**Bump trap for small flasks on a rotary evaporator**

**Who and why**
- Chemists who evaporate small samples lose product and foul the condenser when a flask boils over in a burst or foams.
- They need a splash trap between the evaporator's vapour duct and the flask. It passes vapour, holds thrown liquid until the user pours it out, and adapts the duct to small flasks.

**Must fit**
- Duct: ground 24/40 cone, ASTM E676 (24.0 mm at the large end, 40 mm long, 1:10 on diameter).
- Flask: ground 14/20 socket (14.5 mm, 20 mm long, 1:10).
- Size 24 joint clip: hooks under a round rim 35 mm across and 5 mm high.
- Size 14 joint clip: closes on a 13.3 mm neck for 6 mm, starting within 2 mm of the joint's large end.

**Targets**
- Length up to 200 mm, width up to 70 mm, mass up to 120 g.
- At least 85 mL of free room for foam.
- Holds 25 mL at rest at the working slope, whichever side is down.
- No vapour passage narrower than 7 mm.
- Thrown liquid does not reach the duct.
- At most 1 mL left pooled after standing upside down.

**Duty**
- Turns with the duct at up to 280 rpm, axis 30° from level. Runout at the flask joint up to 1 mm.
- Carries a 250 g flask, its centre of mass 60 mm beyond the trap's end.
- Full vacuum, down to 1 mbar.
- –20 to 200 °C; autoclave at 121 °C.
- Withstands water, ethanol, acetone and dichloromethane.
- The user can see the catch from outside.

**Business**
- 2,000 a year.
- Works cost up to €35; tooling up to €5,000 in total.

# The design

**What the trap has to survive**

Full vacuum puts 0.1 MPa on the outside of the trap. The flask weighs 0.25 × 9.81 = 2.45 N. On an axis 30° from level, 2.45 × cos 30° = 2.12 N of that acts sideways, 60 mm beyond the trap's end. I keep long-term tension in glass under 7 MPa.

The trap turns, so its mass must be balanced about the axis, and any side may be down when a bump comes.

**A material to see through and boil solvent in**

Polycarbonate is clear, but dichloromethane attacks it. Stainless steel hides the catch. Soda-lime glass expands about three times as much with heat as borosilicate, so it stands sudden heating and cooling far less well. I choose borosilicate glass 3.3 for the whole body. With one glass, the pieces can be fused without a filler or a seal ring.

**The shape of the catch chamber**

A cylinder with flat ends is the simple alternative. At 50 mm across with a 1.8 mm wall, a flat end sees about 1.2 × 0.1 × (23.2/1.8)² = 20 MPa, which is too much. A sphere carries the same pressure as even compression. At 62 mm outside and 1.8 mm wall it is 0.1 × 30.1/(2 × 1.8) = 0.84 MPa.

The foam sets the diameter. A 58 mm sphere holds 84 mL, and the tube inside it takes about 12 mL of that, so it misses 85 mL. At 62 mm the sphere holds 104 mL. About 94 mL stays free up to the seam in the neck, and the width is well inside 70 mm.

Mass sets the upper limit on the wall. Walls of 3 mm would add about 24 g to the sphere and 9 g to the stem and riser. That takes the trap from 94 g to 127 g.

**Stopping a slug without stopping vapour**

An open tube standing in the sphere would aim a slug straight at the duct. A bent outlet would turn it aside, but puts mass off the axis. I close the tube with a dome and let vapour out through two opposite side holes, which keeps the balance. Anything moving parallel to the axis strikes the dome. What leaves the holes meets the sphere's wall about 18 mm away.

The narrowest bore is 8.5 mm, at the cone's tip. Each hole is also 8.5 mm, so the pair offers 113 mm² against the tip's 57 mm².

**Holding the catch at 30°**

Drain holes in the floor would return the liquid to the flask, but the brief wants it kept. So the floor is closed: a ridge on the vapour tube is fused all round into the sphere's lower opening.

The holes are centred 8.5 mm above the sphere's centre. The worst case is one hole facing straight down. The liquid can then rise to 4.8 mm below the centre before it spills in. That is a cap 24.4 mm deep in a 58.4 mm bore, or 39 mL. The tube and floor take 5 to 6 mL, leaving about 33 mL.

The residue limit flattens the dome. Its foot stands 1.25 mm above the tops of the holes, so that the riser's straight wall shields the duct. A round dome there would keep 0.96 + 0.23 = 1.19 mL upside down, over the 1 mL allowed. With a flat top and a shoulder of 4 mm radius, it keeps about 0.6 mL.

**From a 24 joint down to a 14**

The socket has the 24/40 taper inside, a 3 mm wall and a 35 mm rim for the clip. Its foot widens to a 32 mm neck.

The cone has the 14/20 taper outside, measured over its PTFE sleeve. Behind it the glass drops to the 13.3 mm waist that the small clip needs. With a 9.7 mm bore, this is the slenderest section outside the ground joints. The flask bends its upper end with 2.12 × 87.7 = 186 N·mm. The section modulus is 166 mm³, so the stress is 1.1 MPa.

Above the waist the tube steps up to 19 mm. This leaves about 26 mm of plain stem for fingers and for the grinding chuck.

**Lathe work instead of moulds**

A metal blow mould at, say, €15,000 would break the tooling limit by itself. At 2,000 a year I make four blanks on glass lathes, with simple carbon formers and mandrels.

- **Bulb:** gathered from 32 mm heavy-wall tube and blown against a former. The neck keeps the tube's 32 mm, and the sphere is under twice that diameter.
- **Socket:** the same tube, necked onto a taper mandrel and beaded. Sharing one stock size serves the cost aim.
- **Vapour tube:** 19 mm tube, necked, pushed up to a ridge and domed, with the dome pressed flat on top. The holes are blown out and fire-polished before the tube goes into the bulb, because afterwards the sphere is in the way.
- **Cone:** tooled on heavy-wall tube.

Walls are 1.8 mm on both sides of every seam, so both edges heat alike. The seams lie 7.5 mm from the cone's taper and 10 mm from the socket's, to keep the flame off them.

Only glass tube is bought for the body itself. The PTFE sleeve is bought too. The clips belong to the evaporator.

**Fuse, anneal, then grind**

1. Fuse socket to bulb at the neck and true them.
2. Fuse cone to vapour tube at the waist and true them.
3. Hold both groups in line on the lathe and run the dome into the bulb. The 19 mm tube passes the 25.6 mm opening with 3.3 mm to spare all round. Fuse the ridge into the opening.
4. Anneal the whole trap once at 560 °C.
5. Grind both tapers, with 0.3 mm a side left on for this. The cone ends 0.05 mm a side under 14/20, to make room for the sleeve. Neither flame nor oven touches a finished joint.
6. Wash, gauge the tapers, push the sleeve on the cone, and test for leaks and runout.

**Check against the brief**

- **Joints and clips:** met for both joints and the large clip, not yet shown for the small one. The tapers are 24/40 and, over the sleeve, 14/20, the rim is 35 mm across and 5 mm high, and the plain waist is 13.3 mm for 6.3 mm, starting 1.4 mm behind the taper. That is only 0.3 mm over the clip's 6 mm, with the seam at its edge, so the tolerance of the fused waist must be worked out before release. With the sleeve on, the small clip's fit is to be tested.
- **Length, width, mass:** met, at 174 mm of 200, 62 mm of 70 and about 94 g of 120.
- **Free room:** met, about 94 mL.
- **Catch of 25 mL at rest:** met, about 33 mL. At 280 rpm the liquid is thrown outwards, and that state is to be tested.
- **Passage:** met, 8.5 mm at the narrowest against 7 mm.
- **Liquid kept from the duct:** met for a straight throw. With holes cut into the foot of the dome, a drop thrown about 3° off the axis could just graze past a rim and reach the end of the duct. Here the riser's straight wall stands above the holes, so a drop must lean at least 10° to get out. At the duct's end, 28 mm higher, it would be 9.5 + 28 × tan 10° = 14.4 mm off the axis, and the duct reaches only 10 mm out. How much gets through in a real bump is to be tested.
- **Pooled residue:** met. Upside down, the dome keeps about 0.6 mL below its holes; laying the trap on its side with a hole down lets it out.
- **Vacuum:** to be tested. The sphere is at 0.84 MPa, but the ring seal also bends, and the joints must prove tight at 1 mbar.
- **Flask load:** to be tested. The waist is at 1.1 MPa; the ring seal needs a proof load.
- **280 rpm and 1 mm runout:** to be tested. The grinding tools follow the tooled tapers, so grinding won't correct a crooked seal.
- **Temperature, autoclave, solvents, view of the catch:** met by clear borosilicate, autoclaved with the joints parted. The glass keeps its shape to about 500 °C. The PTFE of the sleeve serves to 260 °C and withstands the same solvents.
- **Cost and tooling:** not costed. The shared tube, the lack of moulds and the plain floor serve them; the sleeve adds to the cost. Lathe time, grinding, bought parts and formers must be priced before release.

The waist is the weak spot that the small joint brings, and it stays open. About 12 N sideways on the flask, 100 mm from the waist, brings it to 7 MPa, so users must steady the stem and never lever on the flask. Narrowing the waist's bore to the tip's 8.5 mm would raise this only to 13.5 N, so the buyer must be asked whether that will do or a larger flask joint is wanted; no answer is in yet. If the waist snaps, it cuts the hand, so the cone wears a 0.05 mm PTFE sleeve that frees a wedged flask with a straight pull. The cone is ground smaller by the sleeve's thickness, as on a full-size cone the sleeve would hold the flask 2 × 0.05 × 10 = 1 mm off and put the clip's neck 2.4 mm from the joint, beyond the 2 mm allowed. PTFE grips little, so the flask must be held until its clip is shut; the seal at 1 mbar and the clip's fit are to be tested. The trap also rolls when laid down and can't stand on its cone. It must be laid with the bulb in a cork ring, as round flasks are, so that it can't roll off the bench.

**Stray drops, a slender waist and a rolling bulb**

The model that follows meets the first, for a straight throw, with the raised, flat-topped dome and eases the second with the sleeve. For the third, the cork ring is the laboratory's own.

design.py (build123d, millimetres) builds the pieces and their assembly, and ends with product, the parts list, where each made piece names the folder of its shop programs. Its other words: joins: how the copies of a body hold; order: each copy with the way it comes from, and how far; stands: false if it is held, hung or bolted down; mounted: what a wall, door or bench holds; part_of: the larger machine; carries: the load of its use; yearly: how many are made in a year; spec: the ratings, loads, sizes and flows of such a product.

FILE: design.py
"""Rotary evaporator bump trap, 100 mL: four borosilicate blanks fused into one body, annealed, then ground; a PTFE sleeve covers the cone."""
from math import asin, cos, degrees, radians, sin, tan

from build123d import *


LENGTH = 174
TAPER = 1 / 10  # on the diameter, ASTM E676
WALL = 1.8  # the same on both sides of every seam

# Cone, from its tip
CONE_D, CONE_L = 14.5, 20  # 14/20 inner joint, for the flask, measured over the sleeve
SLEEVE = 0.05  # PTFE; the glass is ground smaller by as much a side
TIP_D = CONE_D - TAPER * CONE_L
TIP_BORE, TIP_CHAMFER, TIP_R = 8.5, 0.4, 0.5  # chamfered outside, fire-polished inside
LEDGE_H, LEDGE_R = 0.8, 1.8  # the lower clip bears on this ledge
WAIST_D = 13.3
WAIST_BORE = WAIST_D - 2 * WALL
WAIST_SEAM = 27.5  # at the top of the waist, so that the flame spares the ledge

# Bulb, from its centre
BULB_D, BULB_Z = 62, 92.5  # 100 mL round the riser, up to the throat of the socket
NECK_D, NECK_BLEND = 32, 3
NECK_BORE = NECK_D - 2 * WALL
NECK_SEAM = 31.5  # low in the neck, 10 from the throat
SEAL_ANGLE = 26  # from the lower pole to the ring seal

# Vapour tube, from the centre of the bulb
TUBE_D, DOME_Z, DOME_R = 19, 14, 4  # the dome starts above the rims of the holes, so that straight wall shields the duct
TUBE_BORE = TUBE_D - 2 * WALL
TUBE_FOOT = WAIST_SEAM - BULB_Z
STEP_Z, STEP_H, STEP_R, WAIST_R = -64, 3, 5, 2  # from the waist up to the stem
STEM_BLEND, FLOOR_BLEND = 5, 2  # under and over the ring seal
HOLE_D, HOLE_Z, HOLE_R = 8.5, 8.5, 0.8

# Socket, from its seam
SOCKET_D, SOCKET_L, SOCKET_WALL = 24, 40, 3  # 24/40 outer joint, for the vapour duct
SOCKET_H = LENGTH - BULB_Z - NECK_SEAM
THROAT_D, THROAT_Z = SOCKET_D - TAPER * SOCKET_L, SOCKET_H - SOCKET_L
SHOULDER_Z, SHOULDER_H, SHOULDER_R, THROAT_R = 6, 4, 5, 2.5
BEAD_D, BEAD_H, BEAD_R = 35, 3.5, 2  # the upper clip hooks under the bead
FLARE_H, FLARE_R = 1.5, 2.5
MOUTH_R = 0.8


# A profile lists corners (r, z), rounded corners (r, z, radius) and ends of arcs (r, z, r on the way, z on the way).
def polar(radius, angle, centre=(0, 0)):
    """The point of a circle at an angle from its lower pole."""
    return centre[0] + radius * sin(radians(angle)), centre[1] - radius * cos(radians(angle))


def arc(radius, start, end, centre=(0, 0)):
    return *polar(radius, end, centre), *polar(radius, (start + end) / 2, centre)


def cone_profiles(stock=0):
    """Outside and bore; stock is left on the taper for grinding."""
    outside = [
        (TIP_D / 2 - SLEEVE + stock, 0),
        (CONE_D / 2 - SLEEVE + stock, CONE_L),
        (WAIST_D / 2, CONE_L + LEDGE_H, LEDGE_R),
        (WAIST_D / 2, WAIST_SEAM),
    ]
    bore = [(TIP_BORE / 2, 0, TIP_R), (WAIST_BORE / 2, CONE_L), (WAIST_BORE / 2, WAIST_SEAM)]
    return outside, bore


def tube_profiles():
    """Waist, step, stem, the ridge that closes the floor of the bulb, riser and dome."""
    below, above = polar(BULB_D / 2, SEAL_ANGLE), polar(BULB_D / 2 - WALL, SEAL_ANGLE)
    root_below, root_above = (z - (r - TUBE_D / 2) * tan(radians(SEAL_ANGLE)) for r, z in (below, above))
    outside = [
        (WAIST_D / 2, TUBE_FOOT),
        (WAIST_D / 2, STEP_Z, WAIST_R),
        (TUBE_D / 2, STEP_Z + STEP_H, STEP_R),
        (TUBE_D / 2, root_below, STEM_BLEND),
        below,
        above,
        (TUBE_D / 2, root_above, FLOOR_BLEND),
        (TUBE_D / 2, DOME_Z + DOME_R, DOME_R),
        (0, DOME_Z + DOME_R),
    ]
    bore = [
        (WAIST_BORE / 2, TUBE_FOOT),
        (WAIST_BORE / 2, STEP_Z + WALL / 2, WAIST_R + WALL),
        (TUBE_BORE / 2, STEP_Z + STEP_H + WALL / 2, STEP_R - WALL),
        (TUBE_BORE / 2, DOME_Z + DOME_R - WALL, DOME_R - WALL),
        (0, DOME_Z + DOME_R - WALL),
    ]
    return outside, bore


def bulb_profile(depth=0):
    """Sphere, blend and neck, at a depth under the outside."""
    reach = BULB_D / 2 + NECK_BLEND
    shoulder = 180 - degrees(asin((NECK_D / 2 + NECK_BLEND) / reach))
    return [
        polar(BULB_D / 2 - depth, SEAL_ANGLE),
        arc(BULB_D / 2 - depth, SEAL_ANGLE, shoulder),
        arc(NECK_BLEND + depth, shoulder - 180, -90, polar(reach, shoulder)),
        (NECK_D / 2 - depth, NECK_SEAM),
    ]


def socket_profiles(stock=0):
    """Outside and bore; stock is left in the taper for grinding."""
    under_bead = BEAD_H + FLARE_H
    outside = [
        (NECK_D / 2, 0),
        (NECK_D / 2, SHOULDER_Z, SHOULDER_R),
        (THROAT_D / 2 + SOCKET_WALL, SHOULDER_Z + SHOULDER_H, THROAT_R),
        ((SOCKET_D - TAPER * under_bead) / 2 + SOCKET_WALL, SOCKET_H - under_bead, FLARE_R),
        (BEAD_D / 2, SOCKET_H - BEAD_H, BEAD_R),
        (BEAD_D / 2, SOCKET_H, BEAD_R),
    ]
    bore = [
        (NECK_BORE / 2, 0),
        (NECK_BORE / 2, SHOULDER_Z - WALL / 2, SHOULDER_R - WALL),
        (THROAT_D / 2 - stock, THROAT_Z),
        (SOCKET_D / 2 - stock, SOCKET_H, MOUTH_R),
    ]
    return outside, bore


def wall_section(outside, bore):
    """The glass between two profiles."""
    with BuildSketch() as section:
        with BuildLine():
            for profile in (outside, bore):
                for start, end in zip(profile, profile[1:]):
                    if len(end) == 4:
                        ThreePointArc(start[:2], end[2:], end[:2])
                    else:
                        Line(start[:2], end[:2])
            Line(outside[0][:2], bore[0][:2])
            Line(outside[-1][:2], bore[-1][:2])
        make_face()
        for r, z, radius in (corner for corner in outside + bore if len(corner) == 3):
            fillet(section.vertices().sort_by_distance((r, z))[0], radius)
    return section.sketch


def make_cone():
    with BuildPart() as cone:
        with BuildSketch(Plane.XZ):
            add(wall_section(*cone_profiles()))
        revolve(axis=Axis.Z)
        chamfer(cone.faces().sort_by(Axis.Z)[0].outer_wire().edges(), TIP_CHAMFER)
    return cone.part


def make_sleeve():
    outside = [((TIP_D + TAPER * TIP_CHAMFER) / 2, TIP_CHAMFER), (CONE_D / 2, CONE_L)]
    with BuildPart() as sleeve:
        with BuildSketch(Plane.XZ):
            add(wall_section(outside, [(r - SLEEVE, z) for r, z in outside]))
        revolve(axis=Axis.Z)
    return sleeve.part


def make_vapour_tube():
    with BuildPart() as tube:
        with BuildSketch(Plane.XZ):
            add(wall_section(*tube_profiles()))
        revolve(axis=Axis.Z)
        with BuildSketch(Plane.XZ), Locations((0, HOLE_Z)):  # two opposite vapour holes
            Circle(HOLE_D / 2)
        extrude(amount=TUBE_D, both=True, mode=Mode.SUBTRACT)
        holes = tube.faces().filter_by(lambda face: face.radius == HOLE_D / 2)
        fillet(holes.edges().filter_by(GeomType.LINE, reverse=True), HOLE_R)  # fire-polished rims
    return tube.part


def make_bulb():
    with BuildPart() as bulb:
        with BuildSketch(Plane.XZ):
            add(wall_section(bulb_profile(), bulb_profile(WALL)))
        revolve(axis=Axis.Z)
    return bulb.part


def make_socket():
    with BuildPart() as socket:
        with BuildSketch(Plane.XZ):
            add(wall_section(*socket_profiles()))
        revolve(axis=Axis.Z)
    return socket.part


if __name__ == "__main__":
    assembly = Compound(children=[
        Location((0, 0, BULB_Z)) * make_bulb(),  # Bulb-1
        Location((0, 0, BULB_Z)) * make_vapour_tube(),  # Vapour tube-1
        Location((0, 0, 0)) * make_cone(),  # Cone-1
        Location((0, 0, 0)) * make_sleeve(),  # Sleeve-1
        Location((0, 0, BULB_Z + NECK_SEAM)) * make_socket(),  # Socket-1
    ])

GLASS = "borosilicate glass 3.3"
WEIGHT, FLASK, FLASK_DRY = 0.92, 2.5, 1  # N: the trap, and a flask before and after the run
CATCH = 0.3
DUCT_RELEASE, FLASK_RELEASE = 30, 5  # N: full vacuum wedges the tapers with 38.5 and 14.5 N; dry glass holds 0.78 of it, PTFE a third
BY_STEM = {"grip": "Vapour tube-1", "at": [TUBE_D / 2, 0, BULB_Z / 2]}
BY_SOCKET = {"grip": "Socket-1", "at": [(SOCKET_D + THROAT_D) / 4 + SOCKET_WALL, 0, LENGTH - SOCKET_L / 2]}
ON_DUCT = {"mate": "NS 24/40 cone", **BY_SOCKET, "by": ["friction of the dry ground taper"]}
# The trap is clipped on the duct by then: one hand steadies its stem, the other carries the flask.
IN_FLASK = {"mate": "NS 14/20 socket", "hold": "Vapour tube-1", "by": ["weight of the flask", "friction of the PTFE sleeve"]}
# The clips belong to the evaporator: the hand moves the clip and only steadies the trap.
UPPER_CLIP = {"mate": "joint clip 24", "hold": "Socket-1", "by": ["arms of the clip, under the bead"]}
LOWER_CLIP = {"mate": "joint clip 14", "hold": "Vapour tube-1", "by": ["arms of the clip, over the ledge"]}
POUR = {"mate": "flask", **BY_STEM, "by": ["weight", "liquid"]}


def act(name, how, *curve):
    """One step of routine work; the curve is travel in mm (tilt in degrees) against the hand's force in N."""
    return {"act": name, **how, "from": curve[0][0], "to": curve[-1][0], "curve": curve, "source": "worked from weights and vacuum; pushes and clips from usual values"}


product = {
    "name": "Rotary evaporator bump trap, 100 mL, 24/40 to 14/20",
    "yearly": 2000,
    "pieces": {
        "Bulb": {"folder": "bulb", "material": GLASS, "finish": "clear"},
        "Vapour tube": {"folder": "vapour_tube", "material": GLASS, "finish": "clear"},
        "Cone": {"folder": "cone", "material": GLASS, "finish": "frosted glass"},  # only the ground taper is frosted, the shank is clear
        "Socket": {"folder": "socket", "material": GLASS, "finish": "clear", "inside": "frosted glass"},  # likewise only the taper
        "Sleeve": {"folder": "sleeve", "material": "PTFE", "finish": "white"},
    },
    "joins": [  # fused in the flame, without filler, while both tapers are still unground
        ["Socket-1", "Bulb-1", "weld"],  # butt seal in the neck
        ["Cone-1", "Vapour tube-1", "weld"],  # butt seal under the step
        ["Vapour tube-1", "Bulb-1", "weld"],  # ring seal
        ["Sleeve-1", "Cone-1", "press"],  # not fused: pushed on cold, after grinding
    ],
    "order": [
        {"put": ["Bulb-1"]},  # in a cup chuck
        {"put": ["Socket-1"], "from": [0, 0, 1], "travel": 20},  # on a taper holder
        {"group": "stem", "steps": [
            {"put": ["Vapour tube-1"]},  # chucked by the riser
            {"put": ["Cone-1"], "from": [0, 0, -1], "travel": 20},  # in a taper holder
        ]},
        {"put": ["@stem"], "from": [0, 0, -1], "travel": 55},  # the lathe holds the socket and the stem in line
        {"put": ["Sleeve-1"], "from": [0, 0, -1], "travel": 25},  # by hand, after annealing and grinding
    ],
    "stands": False,
    "mounted": ["Socket-1"],  # it hangs on the vapour duct, in use about 30 degrees from level
    "part_of": "rotary evaporator",
    "carries": [{"on": ["Cone-1"], "newtons": FLASK}],
    "spec": {
        "size": [BULB_D, BULB_D, LENGTH],
        "grams": 94,
        "mates": [["Socket-1", "NS 24/40 socket"], ["Sleeve-1", "NS 14/20 cone"]],
        "wetted": ["Cone-1", "Sleeve-1", "Vapour tube-1", "Bulb-1", "Socket-1"],
        "meets": ["water", "ethanol", "acetone", "dichloromethane", "autoclave"],
        "range_c": [-20, 200],
        "bar": -1,
        "rpm": 280,
        "flows": [{"of": "solvent vapour", "bar": -1, "in": [0, 0, 1], "out": [0, 0, LENGTH - 1], "bore": 8}],
        "loads": [
            {"in": "Bulb-1", "bar": -1},
            {"on": "Cone-1", "newtons": 10, "way": [1, 0, 0], "at": [0, 0, CONE_L / 2]},  # bends the waist as a 250 g flask does on the sloping axis
        ],
        "acts": [
            act("lift", {"mate": "bench", **BY_STEM, "by": ["weight"]}, (0, WEIGHT), (100, WEIGHT)),
            act("ground joint: push the socket on the duct", ON_DUCT, (0, WEIGHT), (SOCKET_L - 1, 1), (SOCKET_L - 0.1, 4), (SOCKET_L, 15)),
            act("clip the upper joint", UPPER_CLIP, (0, 0), (8, 15), (14, 0), (25, 0)),
            act("ground joint: push the flask on the cone", IN_FLASK, (0, FLASK), (CONE_L - 1, FLASK), (CONE_L - 0.1, 5), (CONE_L, 12)),
            act("clip the lower joint", LOWER_CLIP, (0, 0), (5, 10), (9, 0), (15, 0)),
            act("unclip the lower joint, once vented", LOWER_CLIP, (15, 0), (11, 10), (6, 0), (0, 0)),
            act("ground joint: pull the flask off", IN_FLASK, (CONE_L, FLASK_RELEASE), (CONE_L - 0.1, 2), (CONE_L - 1, FLASK_DRY), (0, FLASK_DRY)),
            act("unclip the upper joint", UPPER_CLIP, (25, 0), (18, 15), (11, 0), (0, 0)),
            act("ground joint: pull the trap off the duct", ON_DUCT, (SOCKET_L, DUCT_RELEASE), (SOCKET_L - 0.1, 3), (SOCKET_L - 1, WEIGHT + CATCH), (0, WEIGHT + CATCH)),
            act("tilt and pour the catch out of the socket, holes sideways", POUR, (0, WEIGHT + CATCH), (88, WEIGHT + CATCH), (110, WEIGHT), (120, WEIGHT)),
        ],
    },
}
